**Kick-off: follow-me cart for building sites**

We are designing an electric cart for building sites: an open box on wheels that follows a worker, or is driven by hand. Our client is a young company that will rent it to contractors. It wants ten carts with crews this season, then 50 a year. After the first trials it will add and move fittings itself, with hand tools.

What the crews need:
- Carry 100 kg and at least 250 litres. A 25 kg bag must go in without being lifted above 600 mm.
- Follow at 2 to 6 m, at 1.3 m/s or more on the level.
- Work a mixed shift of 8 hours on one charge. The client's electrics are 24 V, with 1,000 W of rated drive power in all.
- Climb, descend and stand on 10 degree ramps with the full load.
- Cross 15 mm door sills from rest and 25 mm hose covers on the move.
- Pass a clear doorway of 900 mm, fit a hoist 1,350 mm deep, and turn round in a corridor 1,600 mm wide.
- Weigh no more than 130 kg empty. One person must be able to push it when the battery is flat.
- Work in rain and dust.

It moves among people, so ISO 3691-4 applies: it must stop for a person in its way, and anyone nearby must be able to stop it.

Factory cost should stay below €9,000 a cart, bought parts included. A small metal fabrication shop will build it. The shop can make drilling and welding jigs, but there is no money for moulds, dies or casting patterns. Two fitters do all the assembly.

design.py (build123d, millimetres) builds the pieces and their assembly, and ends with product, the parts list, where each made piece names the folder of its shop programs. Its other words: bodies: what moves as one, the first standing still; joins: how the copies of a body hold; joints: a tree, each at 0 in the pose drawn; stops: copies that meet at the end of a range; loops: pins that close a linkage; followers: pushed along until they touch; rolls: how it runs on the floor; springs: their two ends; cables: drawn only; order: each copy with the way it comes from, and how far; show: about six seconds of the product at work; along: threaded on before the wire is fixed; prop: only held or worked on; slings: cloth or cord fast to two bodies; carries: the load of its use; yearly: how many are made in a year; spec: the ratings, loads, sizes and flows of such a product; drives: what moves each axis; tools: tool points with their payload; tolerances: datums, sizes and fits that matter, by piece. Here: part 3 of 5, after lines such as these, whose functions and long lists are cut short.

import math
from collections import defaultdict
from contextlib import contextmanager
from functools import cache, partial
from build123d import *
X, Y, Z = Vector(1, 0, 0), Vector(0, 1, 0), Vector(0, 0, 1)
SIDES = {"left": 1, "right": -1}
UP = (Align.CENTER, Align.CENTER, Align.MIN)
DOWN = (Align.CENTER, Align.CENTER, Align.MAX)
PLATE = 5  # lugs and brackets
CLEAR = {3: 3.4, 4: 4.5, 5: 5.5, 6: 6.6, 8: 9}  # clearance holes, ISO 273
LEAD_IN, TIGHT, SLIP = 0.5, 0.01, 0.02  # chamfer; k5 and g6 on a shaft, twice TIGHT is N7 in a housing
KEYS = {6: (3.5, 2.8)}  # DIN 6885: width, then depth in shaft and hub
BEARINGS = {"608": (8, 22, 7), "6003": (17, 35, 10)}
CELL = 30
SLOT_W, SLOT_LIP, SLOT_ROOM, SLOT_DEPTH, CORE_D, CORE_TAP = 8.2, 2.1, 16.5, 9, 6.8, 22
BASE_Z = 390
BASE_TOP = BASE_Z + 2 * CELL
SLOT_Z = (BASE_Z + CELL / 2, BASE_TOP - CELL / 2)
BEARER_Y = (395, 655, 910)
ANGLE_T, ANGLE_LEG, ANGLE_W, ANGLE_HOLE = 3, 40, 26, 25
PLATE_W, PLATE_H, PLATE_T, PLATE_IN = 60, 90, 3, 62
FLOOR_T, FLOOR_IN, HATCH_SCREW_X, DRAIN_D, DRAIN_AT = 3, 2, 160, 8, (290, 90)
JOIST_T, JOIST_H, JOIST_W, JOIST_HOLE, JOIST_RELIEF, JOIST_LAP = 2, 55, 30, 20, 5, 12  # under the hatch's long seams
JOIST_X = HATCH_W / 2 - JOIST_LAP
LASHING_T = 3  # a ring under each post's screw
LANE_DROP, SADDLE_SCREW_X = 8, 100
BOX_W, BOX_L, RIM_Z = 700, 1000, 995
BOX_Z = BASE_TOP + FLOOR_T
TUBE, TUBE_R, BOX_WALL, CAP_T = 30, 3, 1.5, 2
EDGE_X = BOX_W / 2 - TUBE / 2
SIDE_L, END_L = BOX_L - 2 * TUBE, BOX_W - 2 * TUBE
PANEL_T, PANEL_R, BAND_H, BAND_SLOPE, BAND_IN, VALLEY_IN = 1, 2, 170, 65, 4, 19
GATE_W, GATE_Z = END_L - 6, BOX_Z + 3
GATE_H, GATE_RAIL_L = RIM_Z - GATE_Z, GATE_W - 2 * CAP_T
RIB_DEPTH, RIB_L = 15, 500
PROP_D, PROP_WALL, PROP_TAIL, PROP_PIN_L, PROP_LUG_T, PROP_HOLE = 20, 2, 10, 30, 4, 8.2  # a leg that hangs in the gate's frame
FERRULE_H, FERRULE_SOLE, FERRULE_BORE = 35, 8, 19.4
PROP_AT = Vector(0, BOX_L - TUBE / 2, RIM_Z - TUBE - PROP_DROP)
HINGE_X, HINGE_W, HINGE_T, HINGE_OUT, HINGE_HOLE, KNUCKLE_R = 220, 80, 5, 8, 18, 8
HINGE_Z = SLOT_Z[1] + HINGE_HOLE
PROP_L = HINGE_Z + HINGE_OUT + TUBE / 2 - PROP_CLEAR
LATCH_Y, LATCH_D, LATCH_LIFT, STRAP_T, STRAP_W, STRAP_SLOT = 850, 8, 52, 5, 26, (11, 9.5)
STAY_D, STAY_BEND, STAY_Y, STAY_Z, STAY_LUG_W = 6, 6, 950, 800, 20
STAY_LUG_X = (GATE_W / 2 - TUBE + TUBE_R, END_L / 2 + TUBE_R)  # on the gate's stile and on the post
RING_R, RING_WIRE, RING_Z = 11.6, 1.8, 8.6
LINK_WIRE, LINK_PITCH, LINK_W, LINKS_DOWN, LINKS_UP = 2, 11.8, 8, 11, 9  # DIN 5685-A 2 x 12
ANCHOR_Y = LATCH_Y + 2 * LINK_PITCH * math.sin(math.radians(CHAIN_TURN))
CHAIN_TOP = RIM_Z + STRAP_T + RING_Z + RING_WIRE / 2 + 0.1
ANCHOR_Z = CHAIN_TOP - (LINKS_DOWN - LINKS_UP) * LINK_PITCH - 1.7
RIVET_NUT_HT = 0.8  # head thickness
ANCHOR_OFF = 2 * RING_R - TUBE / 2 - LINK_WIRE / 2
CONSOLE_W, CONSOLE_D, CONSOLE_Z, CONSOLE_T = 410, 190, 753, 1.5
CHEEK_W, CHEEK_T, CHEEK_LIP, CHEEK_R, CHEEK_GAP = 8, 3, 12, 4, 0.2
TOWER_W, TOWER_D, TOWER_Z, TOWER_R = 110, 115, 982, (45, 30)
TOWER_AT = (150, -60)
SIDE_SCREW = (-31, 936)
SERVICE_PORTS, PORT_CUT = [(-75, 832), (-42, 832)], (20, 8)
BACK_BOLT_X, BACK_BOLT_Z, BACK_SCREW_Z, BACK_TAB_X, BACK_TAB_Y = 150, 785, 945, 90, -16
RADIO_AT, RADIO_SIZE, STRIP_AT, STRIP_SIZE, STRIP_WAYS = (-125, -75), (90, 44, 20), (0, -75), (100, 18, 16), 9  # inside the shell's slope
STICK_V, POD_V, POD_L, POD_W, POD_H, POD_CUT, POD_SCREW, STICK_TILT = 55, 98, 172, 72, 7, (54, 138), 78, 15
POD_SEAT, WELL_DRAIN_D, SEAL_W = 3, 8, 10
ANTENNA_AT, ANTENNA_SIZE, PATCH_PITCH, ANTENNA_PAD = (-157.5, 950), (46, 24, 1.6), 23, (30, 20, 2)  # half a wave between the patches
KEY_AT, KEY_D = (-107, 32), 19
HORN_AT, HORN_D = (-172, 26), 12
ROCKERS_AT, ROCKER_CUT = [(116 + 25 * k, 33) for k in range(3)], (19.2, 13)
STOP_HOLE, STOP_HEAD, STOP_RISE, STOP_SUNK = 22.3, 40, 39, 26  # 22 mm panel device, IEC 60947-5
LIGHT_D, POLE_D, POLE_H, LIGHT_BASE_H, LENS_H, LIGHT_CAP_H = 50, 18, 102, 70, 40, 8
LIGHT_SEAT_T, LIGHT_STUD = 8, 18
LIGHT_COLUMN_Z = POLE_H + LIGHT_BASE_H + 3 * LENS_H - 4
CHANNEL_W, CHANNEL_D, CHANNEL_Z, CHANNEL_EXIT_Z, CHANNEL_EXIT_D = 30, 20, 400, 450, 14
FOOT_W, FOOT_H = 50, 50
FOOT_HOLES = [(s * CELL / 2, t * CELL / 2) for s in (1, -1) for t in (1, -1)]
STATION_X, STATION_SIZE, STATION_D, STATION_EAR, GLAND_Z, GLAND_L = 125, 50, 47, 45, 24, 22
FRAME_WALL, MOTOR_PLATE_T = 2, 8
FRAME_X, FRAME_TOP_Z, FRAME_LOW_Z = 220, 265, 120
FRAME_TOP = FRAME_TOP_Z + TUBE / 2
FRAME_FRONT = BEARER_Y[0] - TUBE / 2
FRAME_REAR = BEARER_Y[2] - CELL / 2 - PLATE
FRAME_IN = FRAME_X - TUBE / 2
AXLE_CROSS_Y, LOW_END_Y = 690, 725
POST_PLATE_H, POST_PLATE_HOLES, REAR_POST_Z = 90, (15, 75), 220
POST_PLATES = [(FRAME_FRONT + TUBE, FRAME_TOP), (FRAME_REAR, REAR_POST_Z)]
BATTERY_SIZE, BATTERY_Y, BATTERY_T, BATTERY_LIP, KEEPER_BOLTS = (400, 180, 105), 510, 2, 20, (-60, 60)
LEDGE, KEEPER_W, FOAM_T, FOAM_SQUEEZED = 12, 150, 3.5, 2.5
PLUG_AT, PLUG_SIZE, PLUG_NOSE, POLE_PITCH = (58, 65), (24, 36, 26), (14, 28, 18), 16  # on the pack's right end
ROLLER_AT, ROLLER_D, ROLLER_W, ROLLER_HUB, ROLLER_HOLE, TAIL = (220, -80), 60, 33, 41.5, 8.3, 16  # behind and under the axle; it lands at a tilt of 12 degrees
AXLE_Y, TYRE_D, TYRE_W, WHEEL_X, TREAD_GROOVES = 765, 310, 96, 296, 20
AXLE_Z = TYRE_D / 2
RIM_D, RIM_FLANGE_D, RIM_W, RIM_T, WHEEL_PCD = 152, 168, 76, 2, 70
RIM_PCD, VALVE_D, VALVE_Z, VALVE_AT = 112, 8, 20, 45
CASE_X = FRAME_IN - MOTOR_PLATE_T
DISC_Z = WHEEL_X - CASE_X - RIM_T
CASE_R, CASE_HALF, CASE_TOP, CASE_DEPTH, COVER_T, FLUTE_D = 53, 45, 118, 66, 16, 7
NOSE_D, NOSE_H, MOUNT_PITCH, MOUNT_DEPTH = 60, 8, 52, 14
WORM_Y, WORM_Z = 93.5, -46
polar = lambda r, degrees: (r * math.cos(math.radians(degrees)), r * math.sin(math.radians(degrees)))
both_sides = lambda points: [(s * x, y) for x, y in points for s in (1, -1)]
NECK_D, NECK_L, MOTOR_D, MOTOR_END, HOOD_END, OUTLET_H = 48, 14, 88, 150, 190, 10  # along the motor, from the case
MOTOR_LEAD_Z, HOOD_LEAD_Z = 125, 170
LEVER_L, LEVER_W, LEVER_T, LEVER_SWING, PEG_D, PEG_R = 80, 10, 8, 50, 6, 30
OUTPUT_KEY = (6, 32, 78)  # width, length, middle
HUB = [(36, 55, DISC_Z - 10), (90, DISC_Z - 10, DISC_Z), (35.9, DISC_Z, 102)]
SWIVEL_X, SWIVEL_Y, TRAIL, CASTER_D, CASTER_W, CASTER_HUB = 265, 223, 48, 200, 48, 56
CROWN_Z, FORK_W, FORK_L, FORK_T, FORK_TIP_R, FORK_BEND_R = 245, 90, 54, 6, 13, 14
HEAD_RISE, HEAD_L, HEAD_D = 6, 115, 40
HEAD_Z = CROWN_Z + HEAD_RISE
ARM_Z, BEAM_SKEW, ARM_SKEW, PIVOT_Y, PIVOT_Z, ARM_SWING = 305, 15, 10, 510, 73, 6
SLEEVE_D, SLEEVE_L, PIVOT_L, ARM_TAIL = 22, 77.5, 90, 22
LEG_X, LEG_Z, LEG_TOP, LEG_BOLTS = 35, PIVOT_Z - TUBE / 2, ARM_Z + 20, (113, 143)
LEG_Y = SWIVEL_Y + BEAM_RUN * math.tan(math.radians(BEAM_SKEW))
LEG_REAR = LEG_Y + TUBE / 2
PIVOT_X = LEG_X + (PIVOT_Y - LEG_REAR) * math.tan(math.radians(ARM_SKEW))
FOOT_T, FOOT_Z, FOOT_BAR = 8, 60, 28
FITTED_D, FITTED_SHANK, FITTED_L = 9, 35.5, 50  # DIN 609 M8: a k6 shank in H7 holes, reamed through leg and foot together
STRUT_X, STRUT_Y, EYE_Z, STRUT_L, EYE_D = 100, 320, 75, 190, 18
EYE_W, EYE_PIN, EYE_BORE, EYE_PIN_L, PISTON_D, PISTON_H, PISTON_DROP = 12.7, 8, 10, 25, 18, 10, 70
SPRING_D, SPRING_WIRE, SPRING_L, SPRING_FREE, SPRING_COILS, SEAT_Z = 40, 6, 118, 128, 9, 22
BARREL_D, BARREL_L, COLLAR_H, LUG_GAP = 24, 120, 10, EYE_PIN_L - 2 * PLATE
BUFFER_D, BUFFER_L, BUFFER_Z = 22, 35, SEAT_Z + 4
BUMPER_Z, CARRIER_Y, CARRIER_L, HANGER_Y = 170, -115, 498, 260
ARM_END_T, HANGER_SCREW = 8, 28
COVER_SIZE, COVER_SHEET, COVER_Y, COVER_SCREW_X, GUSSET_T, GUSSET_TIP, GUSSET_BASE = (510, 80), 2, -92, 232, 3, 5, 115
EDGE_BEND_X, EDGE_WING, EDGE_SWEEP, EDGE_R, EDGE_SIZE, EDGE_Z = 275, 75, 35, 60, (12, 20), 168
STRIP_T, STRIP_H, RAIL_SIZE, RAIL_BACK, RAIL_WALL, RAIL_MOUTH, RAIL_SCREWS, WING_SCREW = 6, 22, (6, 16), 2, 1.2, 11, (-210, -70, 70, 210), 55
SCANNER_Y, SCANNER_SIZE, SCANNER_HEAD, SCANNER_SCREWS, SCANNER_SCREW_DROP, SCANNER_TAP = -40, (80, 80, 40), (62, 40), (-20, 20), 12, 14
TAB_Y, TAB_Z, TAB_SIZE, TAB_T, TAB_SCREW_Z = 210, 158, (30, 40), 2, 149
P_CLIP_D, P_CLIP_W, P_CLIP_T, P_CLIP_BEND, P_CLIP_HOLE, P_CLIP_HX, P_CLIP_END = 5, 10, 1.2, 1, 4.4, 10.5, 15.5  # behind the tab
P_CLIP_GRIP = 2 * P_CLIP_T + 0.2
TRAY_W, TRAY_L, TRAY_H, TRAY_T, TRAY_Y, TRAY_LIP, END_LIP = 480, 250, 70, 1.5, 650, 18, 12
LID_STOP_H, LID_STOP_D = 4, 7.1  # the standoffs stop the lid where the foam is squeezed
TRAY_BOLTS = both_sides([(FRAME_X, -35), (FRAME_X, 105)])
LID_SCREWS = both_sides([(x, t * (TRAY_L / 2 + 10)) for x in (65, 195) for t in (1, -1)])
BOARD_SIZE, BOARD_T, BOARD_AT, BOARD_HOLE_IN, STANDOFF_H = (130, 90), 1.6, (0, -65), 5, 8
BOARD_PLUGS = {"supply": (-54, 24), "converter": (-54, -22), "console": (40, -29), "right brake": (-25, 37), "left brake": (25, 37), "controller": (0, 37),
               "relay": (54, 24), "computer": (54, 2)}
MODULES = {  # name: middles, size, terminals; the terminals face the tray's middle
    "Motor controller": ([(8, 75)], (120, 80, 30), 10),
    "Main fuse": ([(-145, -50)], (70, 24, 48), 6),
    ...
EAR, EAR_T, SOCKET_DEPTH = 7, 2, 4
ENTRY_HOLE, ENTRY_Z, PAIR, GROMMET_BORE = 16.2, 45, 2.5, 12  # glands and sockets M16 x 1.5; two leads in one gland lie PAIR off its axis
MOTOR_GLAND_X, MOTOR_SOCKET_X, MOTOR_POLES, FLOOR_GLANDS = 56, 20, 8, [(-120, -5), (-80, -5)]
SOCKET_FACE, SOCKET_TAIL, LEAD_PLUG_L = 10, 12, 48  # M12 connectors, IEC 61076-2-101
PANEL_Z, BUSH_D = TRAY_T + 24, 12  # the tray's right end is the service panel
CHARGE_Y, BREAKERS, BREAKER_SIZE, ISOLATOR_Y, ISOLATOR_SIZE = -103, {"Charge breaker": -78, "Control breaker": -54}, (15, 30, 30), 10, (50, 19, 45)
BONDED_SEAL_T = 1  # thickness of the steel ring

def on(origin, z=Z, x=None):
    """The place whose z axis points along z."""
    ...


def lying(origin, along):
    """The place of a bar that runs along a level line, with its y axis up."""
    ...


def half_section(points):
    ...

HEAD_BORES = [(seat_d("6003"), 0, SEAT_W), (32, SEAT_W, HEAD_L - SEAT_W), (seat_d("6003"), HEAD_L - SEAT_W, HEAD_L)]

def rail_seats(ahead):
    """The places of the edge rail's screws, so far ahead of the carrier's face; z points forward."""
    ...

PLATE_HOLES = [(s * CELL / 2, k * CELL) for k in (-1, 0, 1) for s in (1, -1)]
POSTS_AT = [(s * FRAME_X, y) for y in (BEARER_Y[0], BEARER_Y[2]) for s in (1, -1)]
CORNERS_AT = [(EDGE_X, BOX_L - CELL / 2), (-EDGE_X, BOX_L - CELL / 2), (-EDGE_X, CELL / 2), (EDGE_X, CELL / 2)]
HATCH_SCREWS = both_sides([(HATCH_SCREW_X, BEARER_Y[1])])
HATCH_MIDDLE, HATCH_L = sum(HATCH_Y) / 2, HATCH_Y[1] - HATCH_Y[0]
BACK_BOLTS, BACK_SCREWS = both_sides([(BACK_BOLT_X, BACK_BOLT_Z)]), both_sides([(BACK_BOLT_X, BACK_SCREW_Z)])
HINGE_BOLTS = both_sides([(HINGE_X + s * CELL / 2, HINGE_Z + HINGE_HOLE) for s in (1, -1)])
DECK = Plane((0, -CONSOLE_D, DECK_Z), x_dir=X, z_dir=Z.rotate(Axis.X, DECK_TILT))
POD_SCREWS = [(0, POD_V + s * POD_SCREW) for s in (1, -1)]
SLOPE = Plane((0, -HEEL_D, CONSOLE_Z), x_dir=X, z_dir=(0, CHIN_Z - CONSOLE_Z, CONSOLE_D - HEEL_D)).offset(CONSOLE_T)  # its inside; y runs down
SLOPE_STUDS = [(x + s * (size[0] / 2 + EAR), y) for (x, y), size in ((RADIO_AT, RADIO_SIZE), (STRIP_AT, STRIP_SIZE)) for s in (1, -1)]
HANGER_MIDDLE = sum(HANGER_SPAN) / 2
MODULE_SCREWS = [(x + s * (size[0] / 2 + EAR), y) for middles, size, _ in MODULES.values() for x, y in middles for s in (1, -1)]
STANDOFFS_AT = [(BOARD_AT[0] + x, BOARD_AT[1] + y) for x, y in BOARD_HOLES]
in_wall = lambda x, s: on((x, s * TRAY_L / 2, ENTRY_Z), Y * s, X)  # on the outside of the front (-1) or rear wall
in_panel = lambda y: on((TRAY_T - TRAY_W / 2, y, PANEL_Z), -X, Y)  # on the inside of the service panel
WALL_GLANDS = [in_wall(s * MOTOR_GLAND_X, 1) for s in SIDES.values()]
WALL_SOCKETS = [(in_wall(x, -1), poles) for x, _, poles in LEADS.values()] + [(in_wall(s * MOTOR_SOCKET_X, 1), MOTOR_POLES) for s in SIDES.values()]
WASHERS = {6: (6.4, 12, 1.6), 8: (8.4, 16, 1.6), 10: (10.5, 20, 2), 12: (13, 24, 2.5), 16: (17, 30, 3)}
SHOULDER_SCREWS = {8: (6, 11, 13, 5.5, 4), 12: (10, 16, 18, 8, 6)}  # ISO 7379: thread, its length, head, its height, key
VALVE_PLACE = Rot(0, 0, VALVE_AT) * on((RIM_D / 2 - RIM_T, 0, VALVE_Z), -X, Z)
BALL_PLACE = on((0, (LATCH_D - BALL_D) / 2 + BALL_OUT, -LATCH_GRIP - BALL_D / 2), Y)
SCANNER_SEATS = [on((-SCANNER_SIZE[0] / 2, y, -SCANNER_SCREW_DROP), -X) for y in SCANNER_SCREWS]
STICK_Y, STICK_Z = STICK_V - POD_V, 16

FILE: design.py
def make_antenna():
    """Two patches side by side on its face at z = 0, and a socket behind each."""
    with BuildPart() as antenna:
        Box(*ANTENNA_SIZE, align=DOWN)
        with BuildSketch():
            with GridLocations(PATCH_PITCH, 0, 2, 1):
                Rectangle(13, 13)
                Rectangle(11, 11, mode=Mode.SUBTRACT)
        extrude(amount=-0.2, mode=Mode.SUBTRACT)
        with Locations((0, 0, -ANTENNA_SIZE[2])):
            with GridLocations(PATCH_PITCH, 0, 2, 1):
                Cylinder(2.5, 4, align=DOWN)
    return antenna.part


def module(size, terminals, fins=0, rows=(1,)):
    """A boxed unit on z = 0, with an ear at each end and a row of sockets along its +y edge, or along both."""
    l, w, h = size
    with BuildPart() as unit:
        with BuildSketch():
            RectangleRounded(l + 4 * EAR, min(w, 24), 3)
            with Locations(*both_sides([(l / 2 + EAR, 0)])):
                Circle(CLEAR[4] / 2, mode=Mode.SUBTRACT)
        extrude(amount=EAR_T)
        Box(l, w, h, align=UP)
        if fins:
            with Locations((0, -4, h)):
                with GridLocations(l / (fins + 1), 0, fins, 1):
                    Box(l / (fins + 1) / 2, w - 8, 10, mode=Mode.SUBTRACT)
        with Locations(*[(0, row * w / 2, h / 2) for row in rows]):
            with GridLocations(l / (terminals + 1), 0, terminals, 1):
                Box(7.4, 2 * SOCKET_DEPTH, 7.4, mode=Mode.SUBTRACT)
    return unit.part


def make_motor_controller():
    return module(*MODULES["Motor controller"][1:], fins=12)


def make_main_fuse():
    return module(*MODULES["Main fuse"][1:])


def make_contactor():
    return module(*MODULES["Contactor"][1:])


def make_converter():
    return module(*MODULES["Converter"][1:], fins=6)


def make_follow_computer():
    return module(*MODULES["Follow computer"][1:], fins=9)


def make_safety_relay():
    return module(*MODULES["Safety relay"][1:])


def make_tilt_sensor():
    return module(*MODULES["Tilt sensor"][1:])


def make_radio_unit():
    return module(RADIO_SIZE, 2, rows=(1, -1))


def make_terminal_strip():
    return module(STRIP_SIZE, STRIP_WAYS, rows=(1, -1))


def make_lead_socket():
    """Its flange and sealing ring lie against the wall's inside at z = 0."""
    with BuildPart() as socket:
        revolve(half_section([(0, -SOCKET_TAIL), (7, -SOCKET_TAIL), (7, -3), (10, -3), (10, 0), (8, 0), (8, SOCKET_FACE), (6, SOCKET_FACE), (6, 1), (4.1, 1),
                              (4.1, SOCKET_FACE - 1), (0, SOCKET_FACE - 1)]), Axis.Z)
    return socket.part


def make_lead_plug():
    """In its socket's frame. Body and threaded ring as one piece"""
    face, end = SOCKET_FACE, LEAD_PLUG_L
    with BuildPart() as plug:
        revolve(half_section([(0, face - 0.5), (4.3, face - 0.5), (4.3, 2), (6, 2), (6, face), (7.5, face), (7.5, face + 10), (6.5, face + 10), (6.5, end - 12), (4.5, end),
                              (0, end)]), Axis.Z)
    return plug.part

def make_charge_socket():
    """Its flange and sealing ring lie against the panel's back at z = 0. The three contacts lie deep in their holes."""
    with BuildPart() as socket:
        revolve(half_section([(0, -SOCKET_TAIL), (7, -SOCKET_TAIL), (7, -3), (10, -3), (10, 0), (8, 0), (8, 12), (0, 12)]), Axis.Z)
        with Locations((0, 0, 12)):
            with PolarLocations(3.8, 3):
                Hole(1.1, 10)
    return socket.part


def make_charge_cap():
    """In its socket's frame; its tether is left out"""
    with BuildPart() as cap:
        revolve(half_section([(8, 6), (10.5, 6), (10.5, 15), (9.5, 16), (0, 16), (0, 12), (8, 12)]), Axis.Z)
    return cap.part


def breaker(size):
    """The body lies against the panel's back at z = 0."""
    with BuildPart() as body:
        Box(*size, align=DOWN)
        Cylinder(BUSH_D / 2, 9, align=UP)
    return body.part


def make_reset_breaker():
    with BuildPart() as piece:
        add(breaker(BREAKER_SIZE))
        Cylinder(4, 15, align=UP)
    return piece.part


def make_isolator():
    with BuildPart() as piece:
        add(breaker(ISOLATOR_SIZE))
        with Locations(on((0, 0, 6), Z.rotate(Axis.Y, -10))):
            Cone(2, 2.5, 18, align=UP)  # the toggle, on
    return piece.part


def make_battery():
    """Its right end, toward -x, has the handle and one socket for both poles."""
    l, w, h = BATTERY_SIZE
    end = LEDGE - l / 2
    with BuildPart() as pack:
        Box(l, KEEPER_W, LEDGE, align=UP)
        chamfer(pack.edges().filter_by(Axis.Y).group_by(Axis.Z)[-1], 2)
        with BuildSketch():
            RectangleRounded(l - 2 * LEDGE, w, 6)
        extrude(amount=h)
        with BuildSketch(Plane.XY.offset(h - 22)):  # the lid's seam
            Rectangle(l, w + 2)
            RectangleRounded(l - 2 * LEDGE - 3, w - 3, 4.5, mode=Mode.SUBTRACT)
        extrude(amount=2, mode=Mode.SUBTRACT)
        with BuildSketch(Plane.XY.offset(PLUG_AT[1])):
            with Locations((end - 10, -24)):
                RectangleRounded(60, 112, 14)
                RectangleRounded(40, 92, 6, mode=Mode.SUBTRACT)
        extrude(amount=8, both=True)
        with Locations(PACK_SOCKET):
            add(plug_nose(less=4 * TIGHT), mode=Mode.SUBTRACT)
    return pack.part


PACK_SOCKET = on((LEDGE - BATTERY_SIZE[0] / 2, *PLUG_AT), -X, Y)


def plug_nose(less=0):
    """The key stands beside one pole, so that the plug goes in one way only."""
    with BuildPart() as nose:
        Box(PLUG_NOSE[0], PLUG_NOSE[1] - less, PLUG_NOSE[2], align=DOWN)
        with Locations((PLUG_NOSE[0] / 2, POLE_PITCH / 2)):
            Box(5, 4, PLUG_NOSE[2], align=DOWN)
    return nose.part


def make_battery_plug():
    """Its two leads leave toward +x."""
    with BuildPart() as plug:
        Box(*PLUG_SIZE, align=UP)
        fillet(plug.edges().filter_by(Axis.Z), 3)
        add(plug_nose())
    return plug.part


# ---------------------------------------------------------------- Where each copy lies, in the order of assembly

PLACES, BODIES, JOINS, SCREWS, STEPS = defaultdict(list), {"chassis": []}, [], {}, [[]]
STANDARDS = {"Cap screw": "ISO4762", "Sunk screw": "ISO10642", "Button screw": "ISO7380", "Hex bolt": "ISO4017"}


def axis_of(place):
    return Plane(place).z_dir


def numbers(vector):
    return [round(v, 4) + 0 for v in Vector(vector)]


def enter(piece, place, body="chassis"):
    """Enters one copy and gives its name."""
    PLACES[piece].append(place)
    name = f"{piece}-{len(PLACES[piece])}"
    BODIES.setdefault(body, []).append(name)
    return name


def step(names, way, travel, **words):
    """One step of the order; a list of moves in place of the way makes it a path."""
    route = {"path": [numbers(move) for move in way]} if isinstance(way, list) else {"from": numbers(way), "travel": travel}
    STEPS[-1].append({"put": names, **route, **words})


def join(name, kind, *others):
    JOINS.extend([name, other, kind] for other in others)


def put(piece, place, way=None, travel=60, body="chassis", weld=(), press=(), glue=(), **words):
    """Fits one copy. Unless a way is given, it comes in along its own z axis."""
    name = enter(piece, place, body)
    step([name], way or axis_of(place), travel, **words)
    for kind, others in (("weld", weld), ("press", press), ("glue", glue)):
        join(name, kind, *others)
    return name


def put_all(piece, places, travel=60, body="chassis", press=()):
    """Fits copies that do not touch each other, each along its own z axis."""
    names, ways = [enter(piece, place, body) for place in places], defaultdict(list)
    for name, place in zip(names, places):
        ways[tuple(numbers(axis_of(place)))].append(name)
        join(name, "press", *press)
    for way, row in ways.items():
        step(row, way, travel)
    return names


@contextmanager
def aside(group, way, travel=60):
    """What is fitted within is built on the bench, and then comes in as one."""
    STEPS.append([])
    yield
    steps = STEPS.pop()
    STEPS[-1].append({"group": group, "steps": steps})
    step([f"@{group}"], way, travel)


def screws(kind, d, length, places, body="chassis"):
    piece = f"{kind} M{d}x{length}"
    SCREWS[piece] = {"bought": f"{STANDARDS[kind]} M{d}x{length}", "finish": "zinc steel"}
    return put_all(piece, places, length + 5, body)


def bolts(kind, d, length, places, grip, body="chassis"):
    """Screws through so much metal, with lock nuts."""
    screws(kind, d, length, places, body)
    put_all(f"Lock nut M{d}", [place * on(-Z * grip, -Z) for place in places], length - grip + 3, body)


def pin(piece, d, length, middle, body="chassis", nut_way=None):
    """A shoulder screw through two lugs. Washer and nut seat on its shoulder, and so cannot draw the lugs together."""
    thread_d, thread_l = SHOULDER_SCREWS[d][:2]
    seat = middle * on(-Z * length / 2, -Z)
    way = nut_way and [axis_of(seat) * (thread_l + 1), nut_way]
    put(piece, middle * Pos(0, 0, -length / 2), travel=length + thread_l + 4, body=body)
    put(f"Washer M{thread_d}", seat, way, thread_l + 1, body)
    put(f"Lock nut M{thread_d}", seat * Pos(0, 0, WASHERS[thread_d][2]), way and [axis_of(seat) * (thread_l - 1), nut_way], thread_l, body)


def crush_sleeves(piece, places, tube, body="chassis"):
    for name in put_all(piece, places, TUBE + 10, body):
        join(name, "weld", tube)


def slot_nuts(places):
    """Hammer nuts under these places on a profile's face; the slot runs along their x axis."""
    for place in places:
        turn = {"at": numbers(place.position), "axis": numbers(axis_of(place)), "angle": 90}
        put("Hammer nut", place * Pos(0, 0, -SLOT_LIP), travel=12, turn=turn)


def slot_screws(places, t):
    screws("Button screw", 6, 10 if t < 4 else 12, [place * Pos(0, 0, t) for place in places])


def bearing(size, place, housing, shaft_body, housing_body="chassis", way=None):
    """Presses a bearing into its housing and gives the name of its inner ring."""
    outer, inner = enter(f"Bearing {size} outer", place, housing_body), enter(f"Bearing {size} inner", place, shaft_body)
    step([outer, inner], way or axis_of(place), 40)
    join(outer, "press", housing)
    return inner


def key_place(d, width, length, middle):
    return on((d / 2 - KEYS[width][0], 0, middle), X, Z)


def square(pitch, z):
    return [Pos(s * pitch / 2, t * pitch / 2, z) for s in (1, -1) for t in (1, -1)]


def ring_of(pcd, count, start, z):
    return [Pos(*polar(pcd / 2, start + k * 360 / count), z) for k in range(count)]


def weld_chassis():
    low_top, tubes = FRAME_LOW_Z + TUBE / 2, {}
    tubes["low", 1] = put("Low side tube", lying((FRAME_X, FRAME_FRONT, FRAME_LOW_Z), Y), Z)
    low_cross = [put("Cross tube", lying((-FRAME_IN, y, FRAME_LOW_Z), X), Z, weld=[tubes["low", 1]]) for y in (BEARER_Y[0], AXLE_CROSS_Y, PIVOT_Y)]
    tubes["low", -1] = put("Low side tube", lying((-FRAME_X, FRAME_FRONT, FRAME_LOW_Z), Y), -X, weld=low_cross)
    for s in SIDES.values():
        crush_sleeves("Crush sleeve", [Pos(s * FRAME_X, BATTERY_Y + y, low_top - TUBE) for y in KEEPER_BOLTS], tubes["low", s])
    put("Battery tray", Pos(0, BATTERY_Y, low_top), weld=[tubes["low", 1], tubes["low", -1]])
    centre = put("Centre upright", Pos(0, BEARER_Y[0], low_top), weld=low_cross[:1])
    crush_sleeves("Bumper sleeve", [on((0, FRAME_FRONT, BUMPER_Z), Y)], centre)
    for s in SIDES.values():
        upright = put("Corner upright", Pos(s * FRAME_X, BEARER_Y[0], low_top), weld=[tubes["low", s]])
        motor_plate = put("Motor plate", lying((s * (CASE_X + MOTOR_PLATE_T / 2) - MOTOR_PLATE_T / 2, AXLE_Y, AXLE_Z), X), Y, 120, weld=[tubes["low", s], low_cross[1]])
        tubes["top", s] = put("Top side tube", lying((s * FRAME_X, FRAME_FRONT, FRAME_TOP_Z), Y), Z, weld=[upright, motor_plate])
        crush_sleeves("Crush sleeve", [Pos(x, TRAY_Y + y, FRAME_TOP - TUBE) for x, y in TRAY_BOLTS if s * x > 0], tubes["top", s])
    sides = [tubes["top", s] for s in SIDES.values()]
    front, rear = [put("Cross tube", lying((-FRAME_IN, y, FRAME_TOP_Z), X), Z, weld=sides) for y in (BEARER_Y[0], AXLE_CROSS_Y)]
    join(centre, "weld", front)
    for s in SIDES.values():
        plates = [put("Post plate", lying((s * FRAME_X, y, z + POST_PLATE_H / 2), Y), Z, weld=[tubes["top", s]]) for y, z in POST_PLATES]
        put("Post shelf", Pos(s * FRAME_X, FRAME_REAR + (PLATE + CELL) / 2, REAR_POST_Z - PLATE), -Z, weld=plates[1:])
        for x in (-PIVOT_L / 2, PIVOT_L / 2 - PLATE):
            put("Pivot lug", on((s * PIVOT_X + x, PIVOT_Y, PIVOT_Z), X, -Z), -Z, weld=low_cross[2:])
        for x in (-LUG_GAP / 2 - PLATE, LUG_GAP / 2):
            put("Strut lug", on((s * STRUT_X + x, STRUT_Y, FRAME_TOP_Z), X, -Y), -Y, weld=[front])
    for s in SIDES.values():  # once it is coated
        for tube, y, z, way in (("top", FRAME_FRONT, FRAME_TOP_Z, -Y), ("low", FRAME_FRONT, FRAME_LOW_Z, -Y), ("low", LOW_END_Y, FRAME_LOW_Z, Y)):
            put("Tube plug", lying((s * FRAME_X, y, z), way), travel=20, press=[tubes[tube, s]])


def motor_place(s):
    """Where the motor leaves its gear case; z runs rearward and x inboard."""
    return on((s * (CASE_X + WORM_Z), AXLE_Y + CASE_HALF, AXLE_Z + WORM_Y), Y, -X * s)


def roller_place(s):
    """On the motor plate's inner face; z runs inboard."""
    return on((s * CASE_X, AXLE_Y + ROLLER_AT[0], AXLE_Z + ROLLER_AT[1]), -X * s)


def fit_drive(side, s):
    wheel, unit, motor = f"{side} wheel", lying((s * CASE_X, AXLE_Y, AXLE_Z), X * s), motor_place(s)
    output = enter("Output shaft", unit, wheel)
    lever = enter("Release lever", motor * Pos(0, 0, HOOD_END) * Rot(0, 0, s * LEVER_SWING / 2), f"{side} release")
    step([enter("Gear case", unit), enter("Motor case", motor), enter("Brake hood", motor), output, lever], [-X * s * 135, Y * 350], None)
    screws("Cap screw", 6, 20, [unit * p for p in square(MOUNT_PITCH, MOTOR_PLATE_T)])
    axle, length = roller_place(s), CASTER_HUB - 2 * BEARINGS["608"][2]
    put("Axle tube", axle)
    put("Tip roller", axle * Pos(0, 0, length / 2), body=f"{side} roller")
    put("Washer M8", axle * Pos(0, 0, length), travel=10)
    bolts("Hex bolt", 8, 65, [axle * Pos(0, 0, length + WASHERS[8][2])], WASHERS[8][2] + length + MOTOR_PLATE_T)
    put("Key 6x32", unit * key_place(20, *OUTPUT_KEY), travel=10, body=wheel, press=[output])
    put("Wheel hub", unit, travel=80, body=wheel)
    put("Washer M16", unit * Pos(0, 0, HUB[-1][2]), travel=30, body=wheel)
    put("Lock nut M16", unit * Pos(0, 0, HUB[-1][2] + WASHERS[16][2]), travel=30, body=wheel)
    middle = unit * Pos(0, 0, DISC_Z + RIM_T)
    with aside(f"{side} drive wheel", X * s, 100):
        tyre = put("Tyre", middle, body=wheel)
        halves = [put("Rim half", middle * on((0, 0, 0), way, X), body=wheel, press=[tyre]) for way in (Z, -Z)]
        put("Tyre valve", middle * VALVE_PLACE, travel=8, body=wheel, press=halves[:1])
        bolts("Button screw", 6, 12, [middle * p for p in ring_of(RIM_PCD, 4, 0, RIM_T)], 2 * RIM_T, wheel)  # they hold the tyre's pressure with the wheel off
    screws("Hex bolt", 8, 16, [middle * p for p in ring_of(WHEEL_PCD, 4, 45, RIM_T)], wheel)


def skewed(root, face, toward):
    """The place of a mitred bar that stands on a face with this normal, and runs toward a point."""
    along = (Vector(toward) - root).normalized()
    return on(root, along, along * along.dot(face) - face)


def fit_caster_arm(side, s):
    arm, swivel, caster, damper, rod = [f"{side} {body}" for body in ("arm", "swivel", "caster", "damper", "rod")]
    pivot, outward = on((s * PIVOT_X, PIVOT_Y, PIVOT_Z), X * s, Z), X * s
    crown = Pos(s * SWIVEL_X, SWIVEL_Y, CROWN_Z)
    head_foot = Pos(s * SWIVEL_X, SWIVEL_Y, HEAD_Z)
    axle = lying((s * SWIVEL_X, SWIVEL_Y + TRAIL, CASTER_D / 2), outward)
    eye = Pos(s * STRUT_X, STRUT_Y, EYE_Z)
    low_eye, top_eye = [eye * on(Z * z, outward) for z in (0, STRUT_L)]
    with aside(f"{side} caster arm", -Y, 250):
        leg = put("Drop leg", Pos(s * LEG_X, LEG_Y, LEG_Z), body=arm)
        crush_sleeves("Leg sleeve", [on((s * LEG_X, LEG_REAR, z), -Y) for z in LEG_BOLTS], leg, arm)
        for z, way in ((LEG_Z, -Z), (LEG_TOP, Z)):
            put("Arm cap", on((s * LEG_X, LEG_Y, z), way, X), body=arm, weld=[leg])
        tube = put("Arm tube", skewed(Vector(s * LEG_X, LEG_REAR, PIVOT_Z), Y, pivot.position), body=arm, weld=[leg])
        pivot_sleeve = put("Pivot sleeve", pivot * Pos(0, 0, -SLEEVE_L / 2), travel=70, body=arm, weld=[tube])
        beam = put("Arm beam", skewed(Vector(s * (LEG_X + TUBE / 2), LEG_Y, ARM_Z), outward, (s * SWIVEL_X, SWIVEL_Y, ARM_Z)), body=arm, weld=[leg])
        head = put("Swivel head", head_foot, outward, body=arm, weld=[beam])
        put_all("Pivot bush", [pivot * on(Z * t * SLEEVE_L / 2, Z * t) for t in (1, -1)], 20, arm, [pivot_sleeve])
        with aside(f"{side} spring foot", outward):
            foot = put("Spring foot", lying((s * LEG_X, LEG_REAR + (1 + s) * FOOT_T / 2, 0), -Y * s), body=arm)
            for x in (-LUG_GAP / 2 - PLATE, LUG_GAP / 2):
                put("Foot lug", on((s * STRUT_X + x, STRUT_Y, EYE_Z), X, Y), Y, body=arm, weld=[foot])
        put_all("Fitted bolt", [on((s * LEG_X, LEG_REAR - TUBE, z), -Y) for z in LEG_BOLTS], FITTED_L + 5, arm)
        seats = [on((s * LEG_X, LEG_REAR + FOOT_T, z), Y) for z in LEG_BOLTS]
        put_all("Washer M8", seats, 15, arm)
        put_all("Lock nut M8", [seat * Pos(0, 0, WASHERS[8][2]) for seat in seats], 15, arm)
        bearing("6003", head_foot, head, swivel, arm, -Z)
        put("Stem spacer", head_foot * Pos(0, 0, HEAD_BORES[1][1]), travel=HEAD_L, body=swivel)
        bearing("6003", head_foot * Pos(0, 0, HEAD_BORES[1][2]), head, swivel, arm)
        with aside(f"{side} caster", -Z, HEAD_L + 30):
            put("Caster fork", crown, body=swivel)
            put("Caster stem", crown, body=swivel)
            put("Washer M16", crown * on(-Z * FORK_T, -Z), travel=30, body=swivel)
            put("Lock nut M16", crown * on(-Z * (FORK_T + WASHERS[16][2]), -Z), travel=30, body=swivel)
            with aside(f"{side} caster wheel", -Z, 130):
                centre = enter("Caster centre", axle, caster)
                step([centre, enter("Caster tyre", axle, caster)], outward, 60)
                seat = CASTER_HUB / 2 - BEARINGS["608"][2]
                bearing("608", axle * on(-Z * seat, -Z), centre, swivel, caster)
                put("Axle tube", axle * Pos(0, 0, -seat), body=swivel)
                bearing("608", axle * Pos(0, 0, seat), centre, swivel, caster)
                put_all("Axle spacer", [axle * on(Z * t * CASTER_HUB / 2, Z * t) for t in (1, -1)], 20, swivel)
            bolts("Hex bolt", 8, 100, [axle * Pos(0, 0, FORK_W / 2)], FORK_W, swivel)
        put("Washer M12", head_foot * Pos(0, 0, HEAD_L), travel=30, body=swivel)
        put("Lock nut M12", head_foot * Pos(0, 0, HEAD_L + WASHERS[12][2]), travel=30, body=swivel)
        with aside(f"{side} strut", Z):
            parts = [enter("Damper body", eye * Pos(0, 0, STRUT_L), damper), enter("Damper rod", eye, rod), enter("Bump stop", eye * Pos(0, 0, BUFFER_Z), rod)]
            step(parts, Z, 60)
            put("Spring", eye * Pos(0, 0, SEAT_Z), travel=STRUT_L, body=rod)
            put("Spring collar", eye * Pos(0, 0, SEAT_Z + SPRING_L), travel=70, body=damper)
            put("Lock ring", eye * Pos(0, 0, SEAT_Z + SPRING_L + COLLAR_H), travel=60, body=damper)
            for place, body, part in zip((top_eye, low_eye), (damper, rod), parts):
                put_all("Eye bush", [place * on(Z * t * EYE_W / 2, Z * t) for t in (1, -1)], 10, body, [part])
        pin("Strut screw", EYE_PIN, EYE_PIN_L, low_eye, arm)
    pin("Pivot screw", 12, PIVOT_L, pivot, nut_way=-Z * 40)
    pin("Strut screw", EYE_PIN, EYE_PIN_L, top_eye)


def fit_posts():
    for s in SIDES.values():
        for piece, y, (plate_y, z), way in zip(("Front post", "Rear post"), BEARER_Y[::2], POST_PLATES, (Y, -Y)):
            seats = [on(Vector(s * FRAME_X, y, z + up) + way * CELL / 2, way, Z) for up in POST_PLATE_HOLES]
            with aside(f"{piece.lower()} {s}", -way):
                put(piece, Pos(s * FRAME_X, y, z))
                slot_nuts(seats)
            slot_screws(seats, PLATE)


def clinch_nuts(d, places, sheet):
    put_all(f"Clinch nut M{d}", places, 10, press=[sheet])


def from_inside(piece, nut, place):
    """A fitting goes through the tray's wall from within, and takes its nut outside."""
    put(piece, place, [axis_of(place) * -40, Z * 70])
    put(nut, place * Pos(0, 0, TRAY_T), travel=30)


def fit_electronics():
    tray, floor = Pos(0, TRAY_Y, FRAME_TOP), Pos(0, TRAY_Y, FRAME_TOP + TRAY_T)
    with aside("electronics", Z, 120):
        sheet = put("Electronics tray", tray)
        ends = [put(piece, tray * Rot(0, 0, turn) * Pos(-TRAY_W / 2, 0), Z, 80, weld=[sheet]) for piece, turn in (("Socket end", 0), ("Tray end", 180))]
        clinch_nuts(4, [tray * on((x, y, 0), -Z) for x, y in MODULE_SCREWS], sheet)
        put_all("Lid stop", [tray * Pos(x, y, TRAY_H - TRAY_T) for x, y in LID_SCREWS], 20, press=[sheet])
        put_all("Standoff", [tray * Pos(x, y) for x, y in STANDOFFS_AT], 20, press=[sheet])
        glands = [tray * place for place in WALL_GLANDS + [on((x, y, 0), -Z, X) for x, y in FLOOR_GLANDS]]
        for place, leads in zip(glands, ("2x4", "2x4", "1x6", "1x6")):
            put(f"Gland {leads}", place, travel=15)
        put_all("Gland nut", [place * on(-Z * TRAY_T, -Z, X) for place in glands], 10)
        for name, y in {"Isolator": ISOLATOR_Y, **BREAKERS}.items():
            from_inside(name, "Breaker nut", tray * in_panel(y))
        from_inside("Charge socket", "Socket nut", tray * in_panel(CHARGE_Y))
        put("Charge cap", tray * in_panel(CHARGE_Y), travel=15)
        for name, (middles, *_) in MODULES.items():
            put_all(name, [floor * Pos(x, y) * Rot(0, 0, 180 * (y > 0)) for x, y in middles], 80)
        screws("Cap screw", 4, 6, [floor * Pos(x, y, EAR_T) for x, y in MODULE_SCREWS])
        put("Vehicle board", tray * Pos(*BOARD_AT, STANDOFF_H), travel=80)
        screws("Cap screw", 3, 8, [tray * Pos(x, y, STANDOFF_H + BOARD_T) for x, y in STANDOFFS_AT])
        for place, poles in WALL_SOCKETS:
            from_inside(f"Socket {poles}", "Socket nut", tray * place * Pos(0, 0, -TRAY_T))
    for x, y in TRAY_BOLTS:
        step([enter(piece, floor * Pos(x, y)) for piece in ("Bonded seal ring", "Bonded seal lip")], Z, 80)
    screws("Button screw", 6, 40, [floor * Pos(x, y, BONDED_SEAL_T) for x, y in TRAY_BOLTS])
    for x, y in TRAY_BOLTS:
        put("Lock nut M6", tray * on((x, y, -TUBE), -Z), [-Z * 12, X * x / 2])
    put("Tray gasket", tray * Pos(0, 0, TRAY_H), glue=[sheet, *ends])


def close_up():
    """The lid slides in from the side; its screws and the leads' plugs are reached through the hatch."""
    for place, poles in WALL_SOCKETS:
        put(f"Plug {poles}", Pos(0, TRAY_Y, FRAME_TOP) * place * Pos(0, 0, -TRAY_T), travel=15)
    lid = Pos(0, TRAY_Y, FRAME_TOP + TRAY_H - TRAY_T + LID_STOP_H)
    put("Tray lid", lid, [Z * 20, X * 620])
    screws("Button screw", 4, 6, [lid * Pos(x, y, TRAY_T) for x, y in LID_SCREWS])
    seats = [Pos(x, y, BASE_TOP) for x, y in HATCH_SCREWS]
    slot_nuts(seats)
    put("Floor hatch", Pos(0, HATCH_MIDDLE, BASE_TOP))
    slot_screws(seats, FLOOR_T)


PACK_AT = Pos(0, BATTERY_Y, FRAME_LOW_Z + TUBE / 2 + BATTERY_T)


def fit_battery():
    ends = {s: PACK_AT * Pos(s * BATTERY_SIZE[0] / 2, 0) * Rot(0, 0, 90 - 90 * s) for s in SIDES.values()}
    bolt_down = lambda s: bolts("Cap screw", 6, 45, [on((s * FRAME_X, BATTERY_Y + y, FRAME_LOW_Z - TUBE / 2), -Z) for y in KEEPER_BOLTS], TUBE + 2 * BATTERY_T)
    put("Battery stop", ends[1], X)
    bolt_down(1)
    pack = put("Battery", PACK_AT, -X, 500)
    with aside("battery keeper", [Z * 5, -X * 80]):
        keeper = put("Battery keeper", ends[-1])
        put("Battery pad", ends[-1] * Pos(-LEDGE / 2, 0, LEDGE + FOAM_SQUEEZED - FOAM_T), -Z, glue=[keeper])
    bolt_down(-1)
    put("Battery plug", PACK_AT * PACK_SOCKET, travel=25, press=[pack])


HANGER_SEATS = [on((0, HANGER_Y + t * HANGER_SCREW, BASE_Z), -Z, Y) for t in (1, -1)]
SCANNER_AT = Pos((TUBE + SCANNER_SIZE[0]) / 2, SCANNER_Y, BUMPER_Z + SCANNER_SCREW_DROP)
CLIP_AT = on((TUBE / 2, TAB_Y, TAB_SCREW_Z - P_CLIP_HX), -X, Z)


def fit_bumper():
    top, edge = BUMPER_Z + TUBE / 2, Pos(0, CARRIER_Y - TUBE / 2, EDGE_Z)
    with aside("bumper", -Y, 200):
        arm = put("Bumper arm", lying((0, CARRIER_Y + TUBE / 2, BUMPER_Z), Y), Z)
        seats = [SCANNER_AT * seat for seat in SCANNER_SEATS]
        crush_sleeves("Crush sleeve", seats, arm)
        put("Arm end", lying((0, FRAME_FRONT - ARM_END_T, BUMPER_Z), Y), weld=[arm])
        put("Lead tab", lying((TUBE / 2, TAB_Y, TAB_Z), X), weld=[arm])
        carrier = put("Bumper carrier", lying((-CARRIER_L / 2, CARRIER_Y, BUMPER_Z), X), -Y, weld=[arm])
        hanger = put("Bumper hanger", Pos(0, HANGER_Y, top), weld=[arm])
        put("Hanger flange", Pos(0, HANGER_Y, BASE_Z - PLATE), weld=[hanger])
        put("Bumper gusset", Pos(0, 0, top), weld=[arm, carrier])
        for s in SIDES.values():
            put("Carrier cap", lying((s * CARRIER_L / 2, CARRIER_Y, BUMPER_Z), X * s), weld=[carrier])
        put("Edge strip", edge, -Y, 80, weld=[carrier])
        put("Bumper cover", Pos(0, COVER_Y, top + GUSSET_T))  # once it is coated
        screws("Button screw", 3, 6, [Pos(s * COVER_SCREW_X, CARRIER_Y, top + GUSSET_T + COVER_SHEET) for s in SIDES.values()])
        rail = put("Edge rail", edge, -Y, 80)
        screws("Sunk screw", 3, 6, [edge * seat for seat in rail_seats(STRIP_T + RAIL_BACK)])
        join(put("Safety edge", edge, -Y, 80), "snap", rail)
        put("Scanner", SCANNER_AT, -Z)
        screws("Button screw", 6, 40, [seat * Pos(0, 0, TUBE) for seat in seats])
        put("Lead clip", CLIP_AT, -Z, 30)
        bolts("Button screw", 4, 12, [on((TUBE / 2 + TAB_T, TAB_Y, TAB_SCREW_Z), X)], TAB_T + P_CLIP_GRIP)
    screws("Cap screw", 8, 50, [on((0, FRAME_FRONT + TUBE, BUMPER_Z), Y)])


def angle_seats(place):
    """The places of a frame angle's two screws, on the faces that it lies against."""
    return [place * on((ANGLE_HOLE, 0, 0), Y, X), place * on((0, ANGLE_HOLE, 0), X, Y)]


def joist_seats(y, way):
    """The places of the joists' screws on that face of a bearer which looks this way."""
    return [lying(Vector(s * (JOIST_X + JOIST_HOLE), y, z) + way * CELL / 2, way) for s in SIDES.values() for z in SLOT_Z]


def build_base():
    middle, inside = BASE_Z + CELL, END_L / 2

    def slide_in_bearer(y, way, seats=()):
        with aside(f"bearer at {y}", way, y if way == -Y else BOX_L - y):
            put("Bearer", lying((-inside, y, middle), X), Z)
            screws("Button screw", 8, 20, [on((s * (inside + SLOT_LIP), y, z), X * s) for s in SIDES.values() for z in SLOT_Z])
            slot_nuts(seats)

    put("Side rail", lying((EDGE_X, CELL, middle), Y), Z)
    slide_in_bearer(BEARER_Y[0], -Y)
    for piece, front, rear in zip(("Front joist", "Rear joist"), BEARER_Y, BEARER_Y[1:]):
        on_front, on_rear = joist_seats(front, Y), joist_seats(rear, -Y)
        slot_nuts(on_front)
        for s in SIDES.values():
            put(piece, Pos(s * JOIST_X, (front + rear) / 2, BASE_TOP) * Rot(0, 0, 90 - 90 * s), Y)
            slot_screws([seat for seat in on_front if s * seat.position.X > 0], JOIST_T)
        slide_in_bearer(rear, Y, on_rear)
        slot_screws(on_rear, JOIST_T)
    put("Side rail", lying((-EDGE_X, CELL, middle), Y), travel=BOX_L)
    put("Spine", lying((0, CELL, SLOT_Z[0]), Y), -Z)
    washer = lying((0, BEARER_Y[0] + CELL / 2, SLOT_Z[0]), Y)
    put("Slot washer", washer, travel=20)
    screws("Cap screw", 8, 50, [washer * Pos(0, 0, PLATE)])
    for end, y, t in (("front", CELL, -1), ("rear", BOX_L - CELL, 1)):
        spots = [(-s * inside, z, s) for s in (1, -1) for z in SLOT_Z] + [(CELL / 2, SLOT_Z[0], 1)] * (end == "front")
        angles = [on((x, y, z), Z * -t * s, X * s) for x, z, s in spots]
        on_end, on_side = zip(*map(angle_seats, angles))
        slot_nuts(on_side)
        with aside(f"{end} rail", Y * t):
            put("End rail", lying((-inside, y + t * CELL / 2, middle), X), Z)
            slot_nuts(on_end)
            for angle in angles:
                put("Frame angle", angle, -Y * t)
            slot_screws(on_end, ANGLE_T)
        slot_screws(on_side, ANGLE_T)
    for k, (x, y) in enumerate(CORNERS_AT):
        put("Base corner", Pos(x, y, BASE_Z) * Rot(0, 0, 90 * k), travel=80)
    put("Floor", Pos(0, BOX_L / 2, BASE_TOP))
    screws("Button screw", 8, 20, [Pos(x, y, BOX_Z) for x, y in CORNERS_AT])
    slot_nuts(HANGER_SEATS)
    seats = [on((s * SADDLE_SCREW_X, BEARER_Y[0], BASE_Z), -Z, X) for s in SIDES.values()]
    slot_nuts(seats)
    put("Cable saddle", Pos(0, BEARER_Y[0], BASE_Z), -Z)
    slot_screws(seats, PLATE)


def stay_lug_place(s, x):
    return on((s * x, STAY_Y, STAY_Z), X * s, -Y)


def fit_box():
    levels, plates = (BOX_Z + TUBE / 2, RIM_Z - TUBE / 2), []

    def sleeves_behind(places, rail):
        plates.extend(places)
        crush_sleeves("Crush sleeve", [place * Pos(x, y, -TUBE) for place in places for x, y in PLATE_HOLES if y > 0], rail)

    with aside("box", Z):
        panel = put("Front panel", Pos(0, 0, BOX_Z + TUBE), Y)
        front = [put(piece, lying((-END_L / 2, TUBE / 2, z), X), -Y, weld=[panel]) for piece, z in zip(("Bottom front rail", "Top front rail"), levels)] + [panel]
        sleeves_behind([lying((s * (BOX_W / 2 - PLATE_IN), 0, SLOT_Z[1]), -Y) for s in SIDES.values()], front[0])
        for s in SIDES.values():
            put("Console hanger", lying((s * BACK_BOLT_X, BAND_IN, HANGER_MIDDLE), -Y), weld=front[1:])
            posts = [put("Box post", Pos(s * EDGE_X, TUBE / 2, BOX_Z), X * s, weld=front)]
            wall = [put(piece, lying((s * EDGE_X, TUBE, z), Y), weld=posts) for piece, z in zip(("Bottom side rail", "Top side rail"), levels)]
            sleeves_behind([lying((s * BOX_W / 2, y, SLOT_Z[1]), X * s) for y in (PLATE_IN, BOX_L - PLATE_IN)], wall[0])
            wall += [put("Side panel", Pos(s * BOX_W / 2, BOX_L / 2, BOX_Z + TUBE) * Rot(0, 0, 90 * s), Y, BOX_L, weld=wall + posts)]
            posts += [put("Box post", Pos(s * EDGE_X, BOX_L - TUBE / 2, BOX_Z), Y, weld=wall)]
            for post, y in zip(posts, (TUBE / 2, BOX_L - TUBE / 2)):
                put("Tube cap", Pos(s * EDGE_X, y, RIM_Z - CAP_T), weld=[post])
            put("Post lug", stay_lug_place(s, STAY_LUG_X[1]), -Y, weld=posts[1:])
    seats = [place * Pos(x, y) for place in plates for x, y in PLATE_HOLES if y <= 0]
    slot_nuts(seats)
    put_all("Joining plate", plates)
    slot_screws(seats, PLATE_T)
    bolts("Button screw", 6, 40, [place * Pos(x, y, PLATE_T) for place in plates for x, y in PLATE_HOLES if y > 0], PLATE_T + TUBE)

def fit_gate():
    y, sheet_y, gate = BOX_L - TUBE / 2, BOX_L - TUBE, "tailgate"
    hinges = [Pos(s * HINGE_X, BOX_L + HINGE_OUT, HINGE_Z) for s in SIDES.values()]
    seats = [lying((x, BOX_L, SLOT_Z[1]), Y) for x, z in HINGE_BOLTS]
    slot_nuts(seats)
    with aside(gate, Y, 200):
        bottom = put("Gate bottom rail", lying((-GATE_RAIL_L / 2, y, GATE_Z + TUBE / 2), X), Z, body=gate)
        crush_sleeves("Crush sleeve", [on((x, sheet_y, z), Y) for x, z in HINGE_BOLTS], bottom, gate)
        stiles = [put("Gate stile", Pos(s * (GATE_W - TUBE) / 2, y, GATE_Z + TUBE), body=gate, weld=[bottom]) for s in SIDES.values()]
        top = put("Gate top rail", lying((-GATE_RAIL_L / 2, y, RIM_Z - TUBE / 2), X), Z, body=gate, weld=stiles)
        for rail, z in ((bottom, GATE_Z + TUBE / 2), (top, RIM_Z - TUBE / 2)):
            for s in SIDES.values():
                put("Tube cap", lying((s * GATE_RAIL_L / 2, y, z), X * s), body=gate, weld=[rail])
        sheet = put("Gate sheet", lying((0, sheet_y, GATE_Z + GATE_H / 2), -Y), body=gate, weld=[bottom, top, *stiles])
        rib_foot = Pos(0, sheet_y - PANEL_T - RIB_DEPTH / 2, GATE_Z + (GATE_H - RIB_L) / 2)
        rib = put("Gate rib", rib_foot, -Y, body=gate, weld=[sheet])
        for z in (-CAP_T, RIB_L):
            put("Rib cap", rib_foot * Pos(0, 0, z), -Y, body=gate, weld=[rib])
        for s, stile in zip(SIDES.values(), stiles):
            put("Latch strap", on((s * EDGE_X, LATCH_Y, RIM_Z + (1 - s) * STRAP_T / 2), Z * s, X * s), Z, body=gate, weld=[top])
            put("Gate lug", stay_lug_place(s, STAY_LUG_X[0]), -Y, body=gate, weld=[stile])
        for x in (-PROP_PIN_L / 2, PROP_PIN_L / 2 - PROP_LUG_T):
            put("Prop lug", on(PROP_AT + X * x, X, -Z), Y, body=gate, weld=[top])
        with aside("gate prop", Y):
            prop = put("Gate prop", on(PROP_AT + Z * PROP_TAIL, -Z, X), body="prop")
            put("Prop foot", Pos(PROP_AT - Z * (PROP_L - FERRULE_SOLE)), -Z, body="prop", press=[prop])
        pin("Prop screw", 8, PROP_PIN_L, on(PROP_AT, X), gate)
        for hinge in hinges:
            step([enter("Hinge fixed leaf", hinge), enter("Hinge moving leaf", hinge, gate)], Y, 40)
        bolts("Button screw", 6, 45, [on((x, BOX_L + HINGE_T, z), Y) for x, z in HINGE_BOLTS], HINGE_T + TUBE + PANEL_T, gate)
    slot_screws(seats, HINGE_T)
    for n, (side, s) in enumerate(SIDES.items(), 1):
        stay = put("Gate stay", Pos(0, STAY_Y, STAY_Z) * Rot(0, 0, 90 - 90 * s), -Y, in_place="tied")
        join(stay, "tie", f"Post lug-{n}", f"Gate lug-{n}")
        latch, seat = f"{side} latch", on((s * EDGE_X, LATCH_Y, RIM_Z + STRAP_T), Z, X * s)
        bolt, ring, ball = enter("Latch pin", seat, latch), enter("Latch ring", seat, latch), enter("Latch ball", seat * BALL_PLACE, f"{side} ball")
        step([bolt, ring, ball], Z, LATCH_LIFT)
        anchor = on((s * BOX_W / 2, ANCHOR_Y, ANCHOR_Z), X * s)
        join(put("Rivet nut", anchor, travel=15), "crimp", f"Top side rail-{n}")
        put("Anchor spacer", anchor * Pos(0, 0, RIVET_NUT_HT))
        chain = put("Latch chain", Pos(s * (EDGE_X + 2 * RING_R), LATCH_Y, CHAIN_TOP), X * s, in_place="opened")
        join(chain, "linked", ring)
        screws("Button screw", 3, 20, [anchor * Pos(0, 0, ANCHOR_OFF + LINK_WIRE)])


ANTENNA_PLACE = lying((ANTENNA_AT[0], CHEEK_T - TOWER_D + ANTENNA_PAD[2], ANTENNA_AT[1]), -Y)  # it looks forward through the right tower's wall


def fit_console():
    """All that is wired to each other lies in the shell, and is wired on the bench; three leads with service loops run on down the channel."""
    foot = lying((CHANNEL_W / 2 + FOOT_W / 2, 0, BASE_Z + CELL), -Y)
    station = lying((STATION_X, 0, BASE_Z + CELL), -Y)
    seats = [foot * Pos(x, y) for x, y in FOOT_HOLES] + [station * Pos(s * STATION_EAR, t * CELL / 2) for s in (1, -1) for t in (1, -1)]
    slot_nuts(seats)
    with aside("cable channel", -Y):
        channel = put("Cable channel", Pos(0, -CHANNEL_D / 2, CHANNEL_Z))
        put("Channel foot", foot, X, weld=[channel])
        join(put("Channel grommet", on((-CHANNEL_W / 2, -CHANNEL_D / 2, CHANNEL_EXIT_Z), -X), travel=15), "snap", channel)
    step([enter("Station box", station), enter("Station collar", station * Pos(0, 0, STATION_D)), enter("Station head", station)], -Y, 60)
    slot_screws(seats, PLATE_T)
    with aside("console back", -Y):
        back = put("Console back", Location(), -Y)
        clinch_nuts(4, [on((s * (CONSOLE_W / 2 - CHEEK_T - CONSOLE_T), *SIDE_SCREW), -X * s) for s in SIDES.values()], back)
        clinch_nuts(4, [Pos(s * BACK_TAB_X, BACK_TAB_Y, CONSOLE_Z + 2 * CONSOLE_T) for s in SIDES.values()], back)
    screws("Cap screw", 4, 6, [on((x, -CONSOLE_T, z), -Y) for x, z in BACK_SCREWS])
    bolts("Button screw", 6, 16, [on((x, BAND_IN + PANEL_T, z), Y) for x, z in BACK_BOLTS], BAND_IN + PANEL_T + CONSOLE_T)
    on_deck = lambda at, z=0: DECK.location * Pos(*at, z)
    under_deck = lambda at: on_deck(at, -CONSOLE_T) * Rot(180, 0, 0)
    with aside("console", -Y, 100):
        shell = put("Console shell", Location())
        clinch_nuts(3, [under_deck(at) for at in POD_SCREWS], shell)
        for at in SLOPE_STUDS:  # flush outside, and coated with the shell
            put("Clinch stud", SLOPE.location * Pos(*at, -CONSOLE_T), -SLOPE.z_dir, 15, press=[shell])
        for piece, at in (("Radio unit", RADIO_AT), ("Terminal strip", STRIP_AT)):
            put(piece, SLOPE.location * Pos(*at), [SLOPE.z_dir * 15, Y * 150])
        put_all("Lock nut M4", [SLOPE.location * Pos(*at, EAR_T) for at in SLOPE_STUDS], 12)
        put("Console seal", under_deck((0, CONSOLE_D + 1 - SEAL_W / 2)), travel=10, glue=[shell])
        cheeks = [put(f"{side.title()} cheek", Location(), X * s, 130, glue=[shell]) for side, s in SIDES.items()]
        step([enter("Joystick pod", on_deck((0, POD_V))), enter("Joystick knob", on_deck((0, STICK_V), STICK_Z), "joystick")], DECK.z_dir, 60)
        screws("Cap screw", 3, 8, [on_deck(at, POD_SEAT) for at in POD_SCREWS])
        step([enter("Key switch", on_deck(KEY_AT)), enter("Switch key", on_deck(KEY_AT, 6))], DECK.z_dir, 40)
        put("Key switch nut", under_deck(KEY_AT), travel=35)
        put("Horn button", on_deck(HORN_AT), travel=30)
        put("Horn button nut", under_deck(HORN_AT), travel=25)
        for rocker in put_all("Rocker switch", [on_deck(at) for at in ROCKERS_AT], 30):
            join(rocker, "snap", shell)
        for y, z in SERVICE_PORTS:
            put("Service port", lying((CONSOLE_W / 2, y, z), X), travel=30, glue=cheeks[:1])
        well = Pos(*TOWER_AT, TOWER_Z - STOP_SUNK)
        step([enter("Stop body", well), enter("Stop head", well)], Z, 50)
        put("Stop nut", well * on(-Z * CHEEK_T, -Z), travel=20)
        put("Stop contacts", well, -Z, 20)
        put("Antenna", ANTENNA_PLACE, Y, 120, glue=cheeks[1:])
        light = Pos(-TOWER_AT[0], TOWER_AT[1], TOWER_Z)
        stack = [enter(piece, light * Pos(0, 0, POLE_H + LIGHT_BASE_H + k * LENS_H)) for k, piece in enumerate(("Green lens", "Amber lens", "Red lens", "Light cap"))]
        step([enter("Light base", light), *stack], Z, 30)
        screws("Cap screw", 3, 10, [light * Pos(0, 0, LIGHT_COLUMN_Z + 4)])
        put("Light nut", light * on(-Z * LIGHT_SEAT_T, -Z), travel=20)
    screws("Button screw", 4, 8, [on((s * CONSOLE_W / 2, *SIDE_SCREW), X * s) for s in SIDES.values()])
    screws("Button screw", 4, 8, [on((s * BACK_TAB_X, BACK_TAB_Y, CONSOLE_Z), -Z) for s in SIDES.values()])


weld_chassis()
fit_electronics()
for side, s in SIDES.items():
    fit_drive(side, s)
    fit_caster_arm(side, s)
fit_posts()
fit_bumper()
with aside("load body", Z, 300):
    build_base()
    fit_box()
put_all("Lashing ring", [Pos(x, y, BOX_Z) * Rot(0, 0, 180 * (x < 0)) for x, y in POSTS_AT])
screws("Button screw", 8, 80, [Pos(x, y, BOX_Z + LASHING_T) for x, y in POSTS_AT])
for seat, way in zip(HANGER_SEATS, (X * 400, -Y * 300)):
    put("Button screw M6x12", seat * Pos(0, 0, PLATE), [-Z * 17, way])
fit_console()
fit_gate()
close_up()
fit_battery()


# ---------------------------------------------------------------- Cables

RED_WIRE, BLACK_WIRE, GREY_WIRE = "#b01e23 plastic", "black rubber", "#6d7378 plastic"
BEND = 3.1  # radius, in diameters
TRAY_AT = Vector(0, TRAY_Y, FRAME_TOP)
WIRING_Z, UNDER_BASE = FRAME_TOP + ENTRY_Z, BASE_Z - LANE_DROP


def cable(d, points, finish=BLACK_WIRE):
    """A cable that runs round these corners."""
    points = [Vector(p) for p in points]
    legs = [(b - a).normalized() for a, b in zip(points, points[1:])]
    way = [(points[0], legs[0])]
    for corner, before, after in zip(points[1:], legs, legs[1:]):
        reach = BEND * d * math.tan(math.radians(before.get_angle(after)) / 2)
        way += [(corner - before * reach, before), (corner + after * reach, after)] * (reach > 0.05)
    way.append((points[-1], legs[-1]))
    return {"d": d, "finish": finish, "through": [["chassis", numbers(p), numbers(heading)] for p, heading in way]}


def at_height(point, z):
    return Vector(point.X, point.Y, z)


def socket(place, size, count, k, row=1):
    """The floor of a module's k-th socket."""
    l, w, h = size
    return (place * Pos((k - (count - 1) / 2) * l / (count + 1), row * (w / 2 - SOCKET_DEPTH), h / 2)).position


def leaving(start, way, out, z=None):
    """So far out of a terminal in the tray, and then up to z over the tray's underside."""
    return [start, start + way * out] + ([at_height(start + way * out, FRAME_TOP + z)] if z else [])


def from_module(name, k, out, z=None):
    """Sockets are counted along +x, on through the copies of a module."""
    middles, size, count = MODULES[name]
    x, y = middles[k // count]
    facing = -1 if y > 0 else 1
    return leaving(socket(Pos(TRAY_AT + (x, y, TRAY_T)), size, count, k % count, facing), Y * facing, out, z)


def from_board(plug, z, aside=0):
    start = TRAY_AT + (*BOARD_AT, STANDOFF_H + BOARD_T) + BOARD_PLUGS[plug] + Y * aside
    return [start, at_height(start, FRAME_TOP + z)]


def from_panel(y, depth, out, z=None):
    return leaving(TRAY_AT + in_panel(y).position + X * depth, X, out, z)


def from_wall(x, s, out):
    """The inner end of a socket in the front (-1) or rear wall."""
    return leaving(TRAY_AT + in_wall(x, s).position - Y * s * (TRAY_T + SOCKET_TAIL), -Y * s, out)


def from_plug(x, s):
    """The outer end of the plug in that socket."""
    return TRAY_AT + in_wall(x, s).position + Y * s * (LEAD_PLUG_L - TRAY_T)


def drive_cables():
    """The gear motors' own leads."""
    cables, rear = [], TRAY_Y + TRAY_L / 2
    for s, terminals in ((1, (8, 7)), (-1, (3, 4))):
        outlet = lambda r, z: (motor_place(s) * Pos(r + OUTLET_H, 0, z)).position
        for k, shift, finish in zip(terminals, (-PAIR, PAIR), (RED_WIRE, BLACK_WIRE)):
            x, end = s * (MOTOR_GLAND_X - shift), outlet(MOTOR_D / 2, MOTOR_LEAD_Z + shift)
            outside = [(x, rear - 20, WIRING_Z), (x, end.Y, WIRING_Z), (x, end.Y, end.Z), end]
            cables.append(cable(4, from_module("Motor controller", k, 18, ENTRY_Z) + outside, finish))
        x, end = s * MOTOR_SOCKET_X, outlet(MOTOR_D / 2, HOOD_LEAD_Z)
        cables.append(cable(5, [from_plug(x, 1), (x, end.Y, WIRING_Z), (x, end.Y, end.Z), end], GREY_WIRE))
    return cables
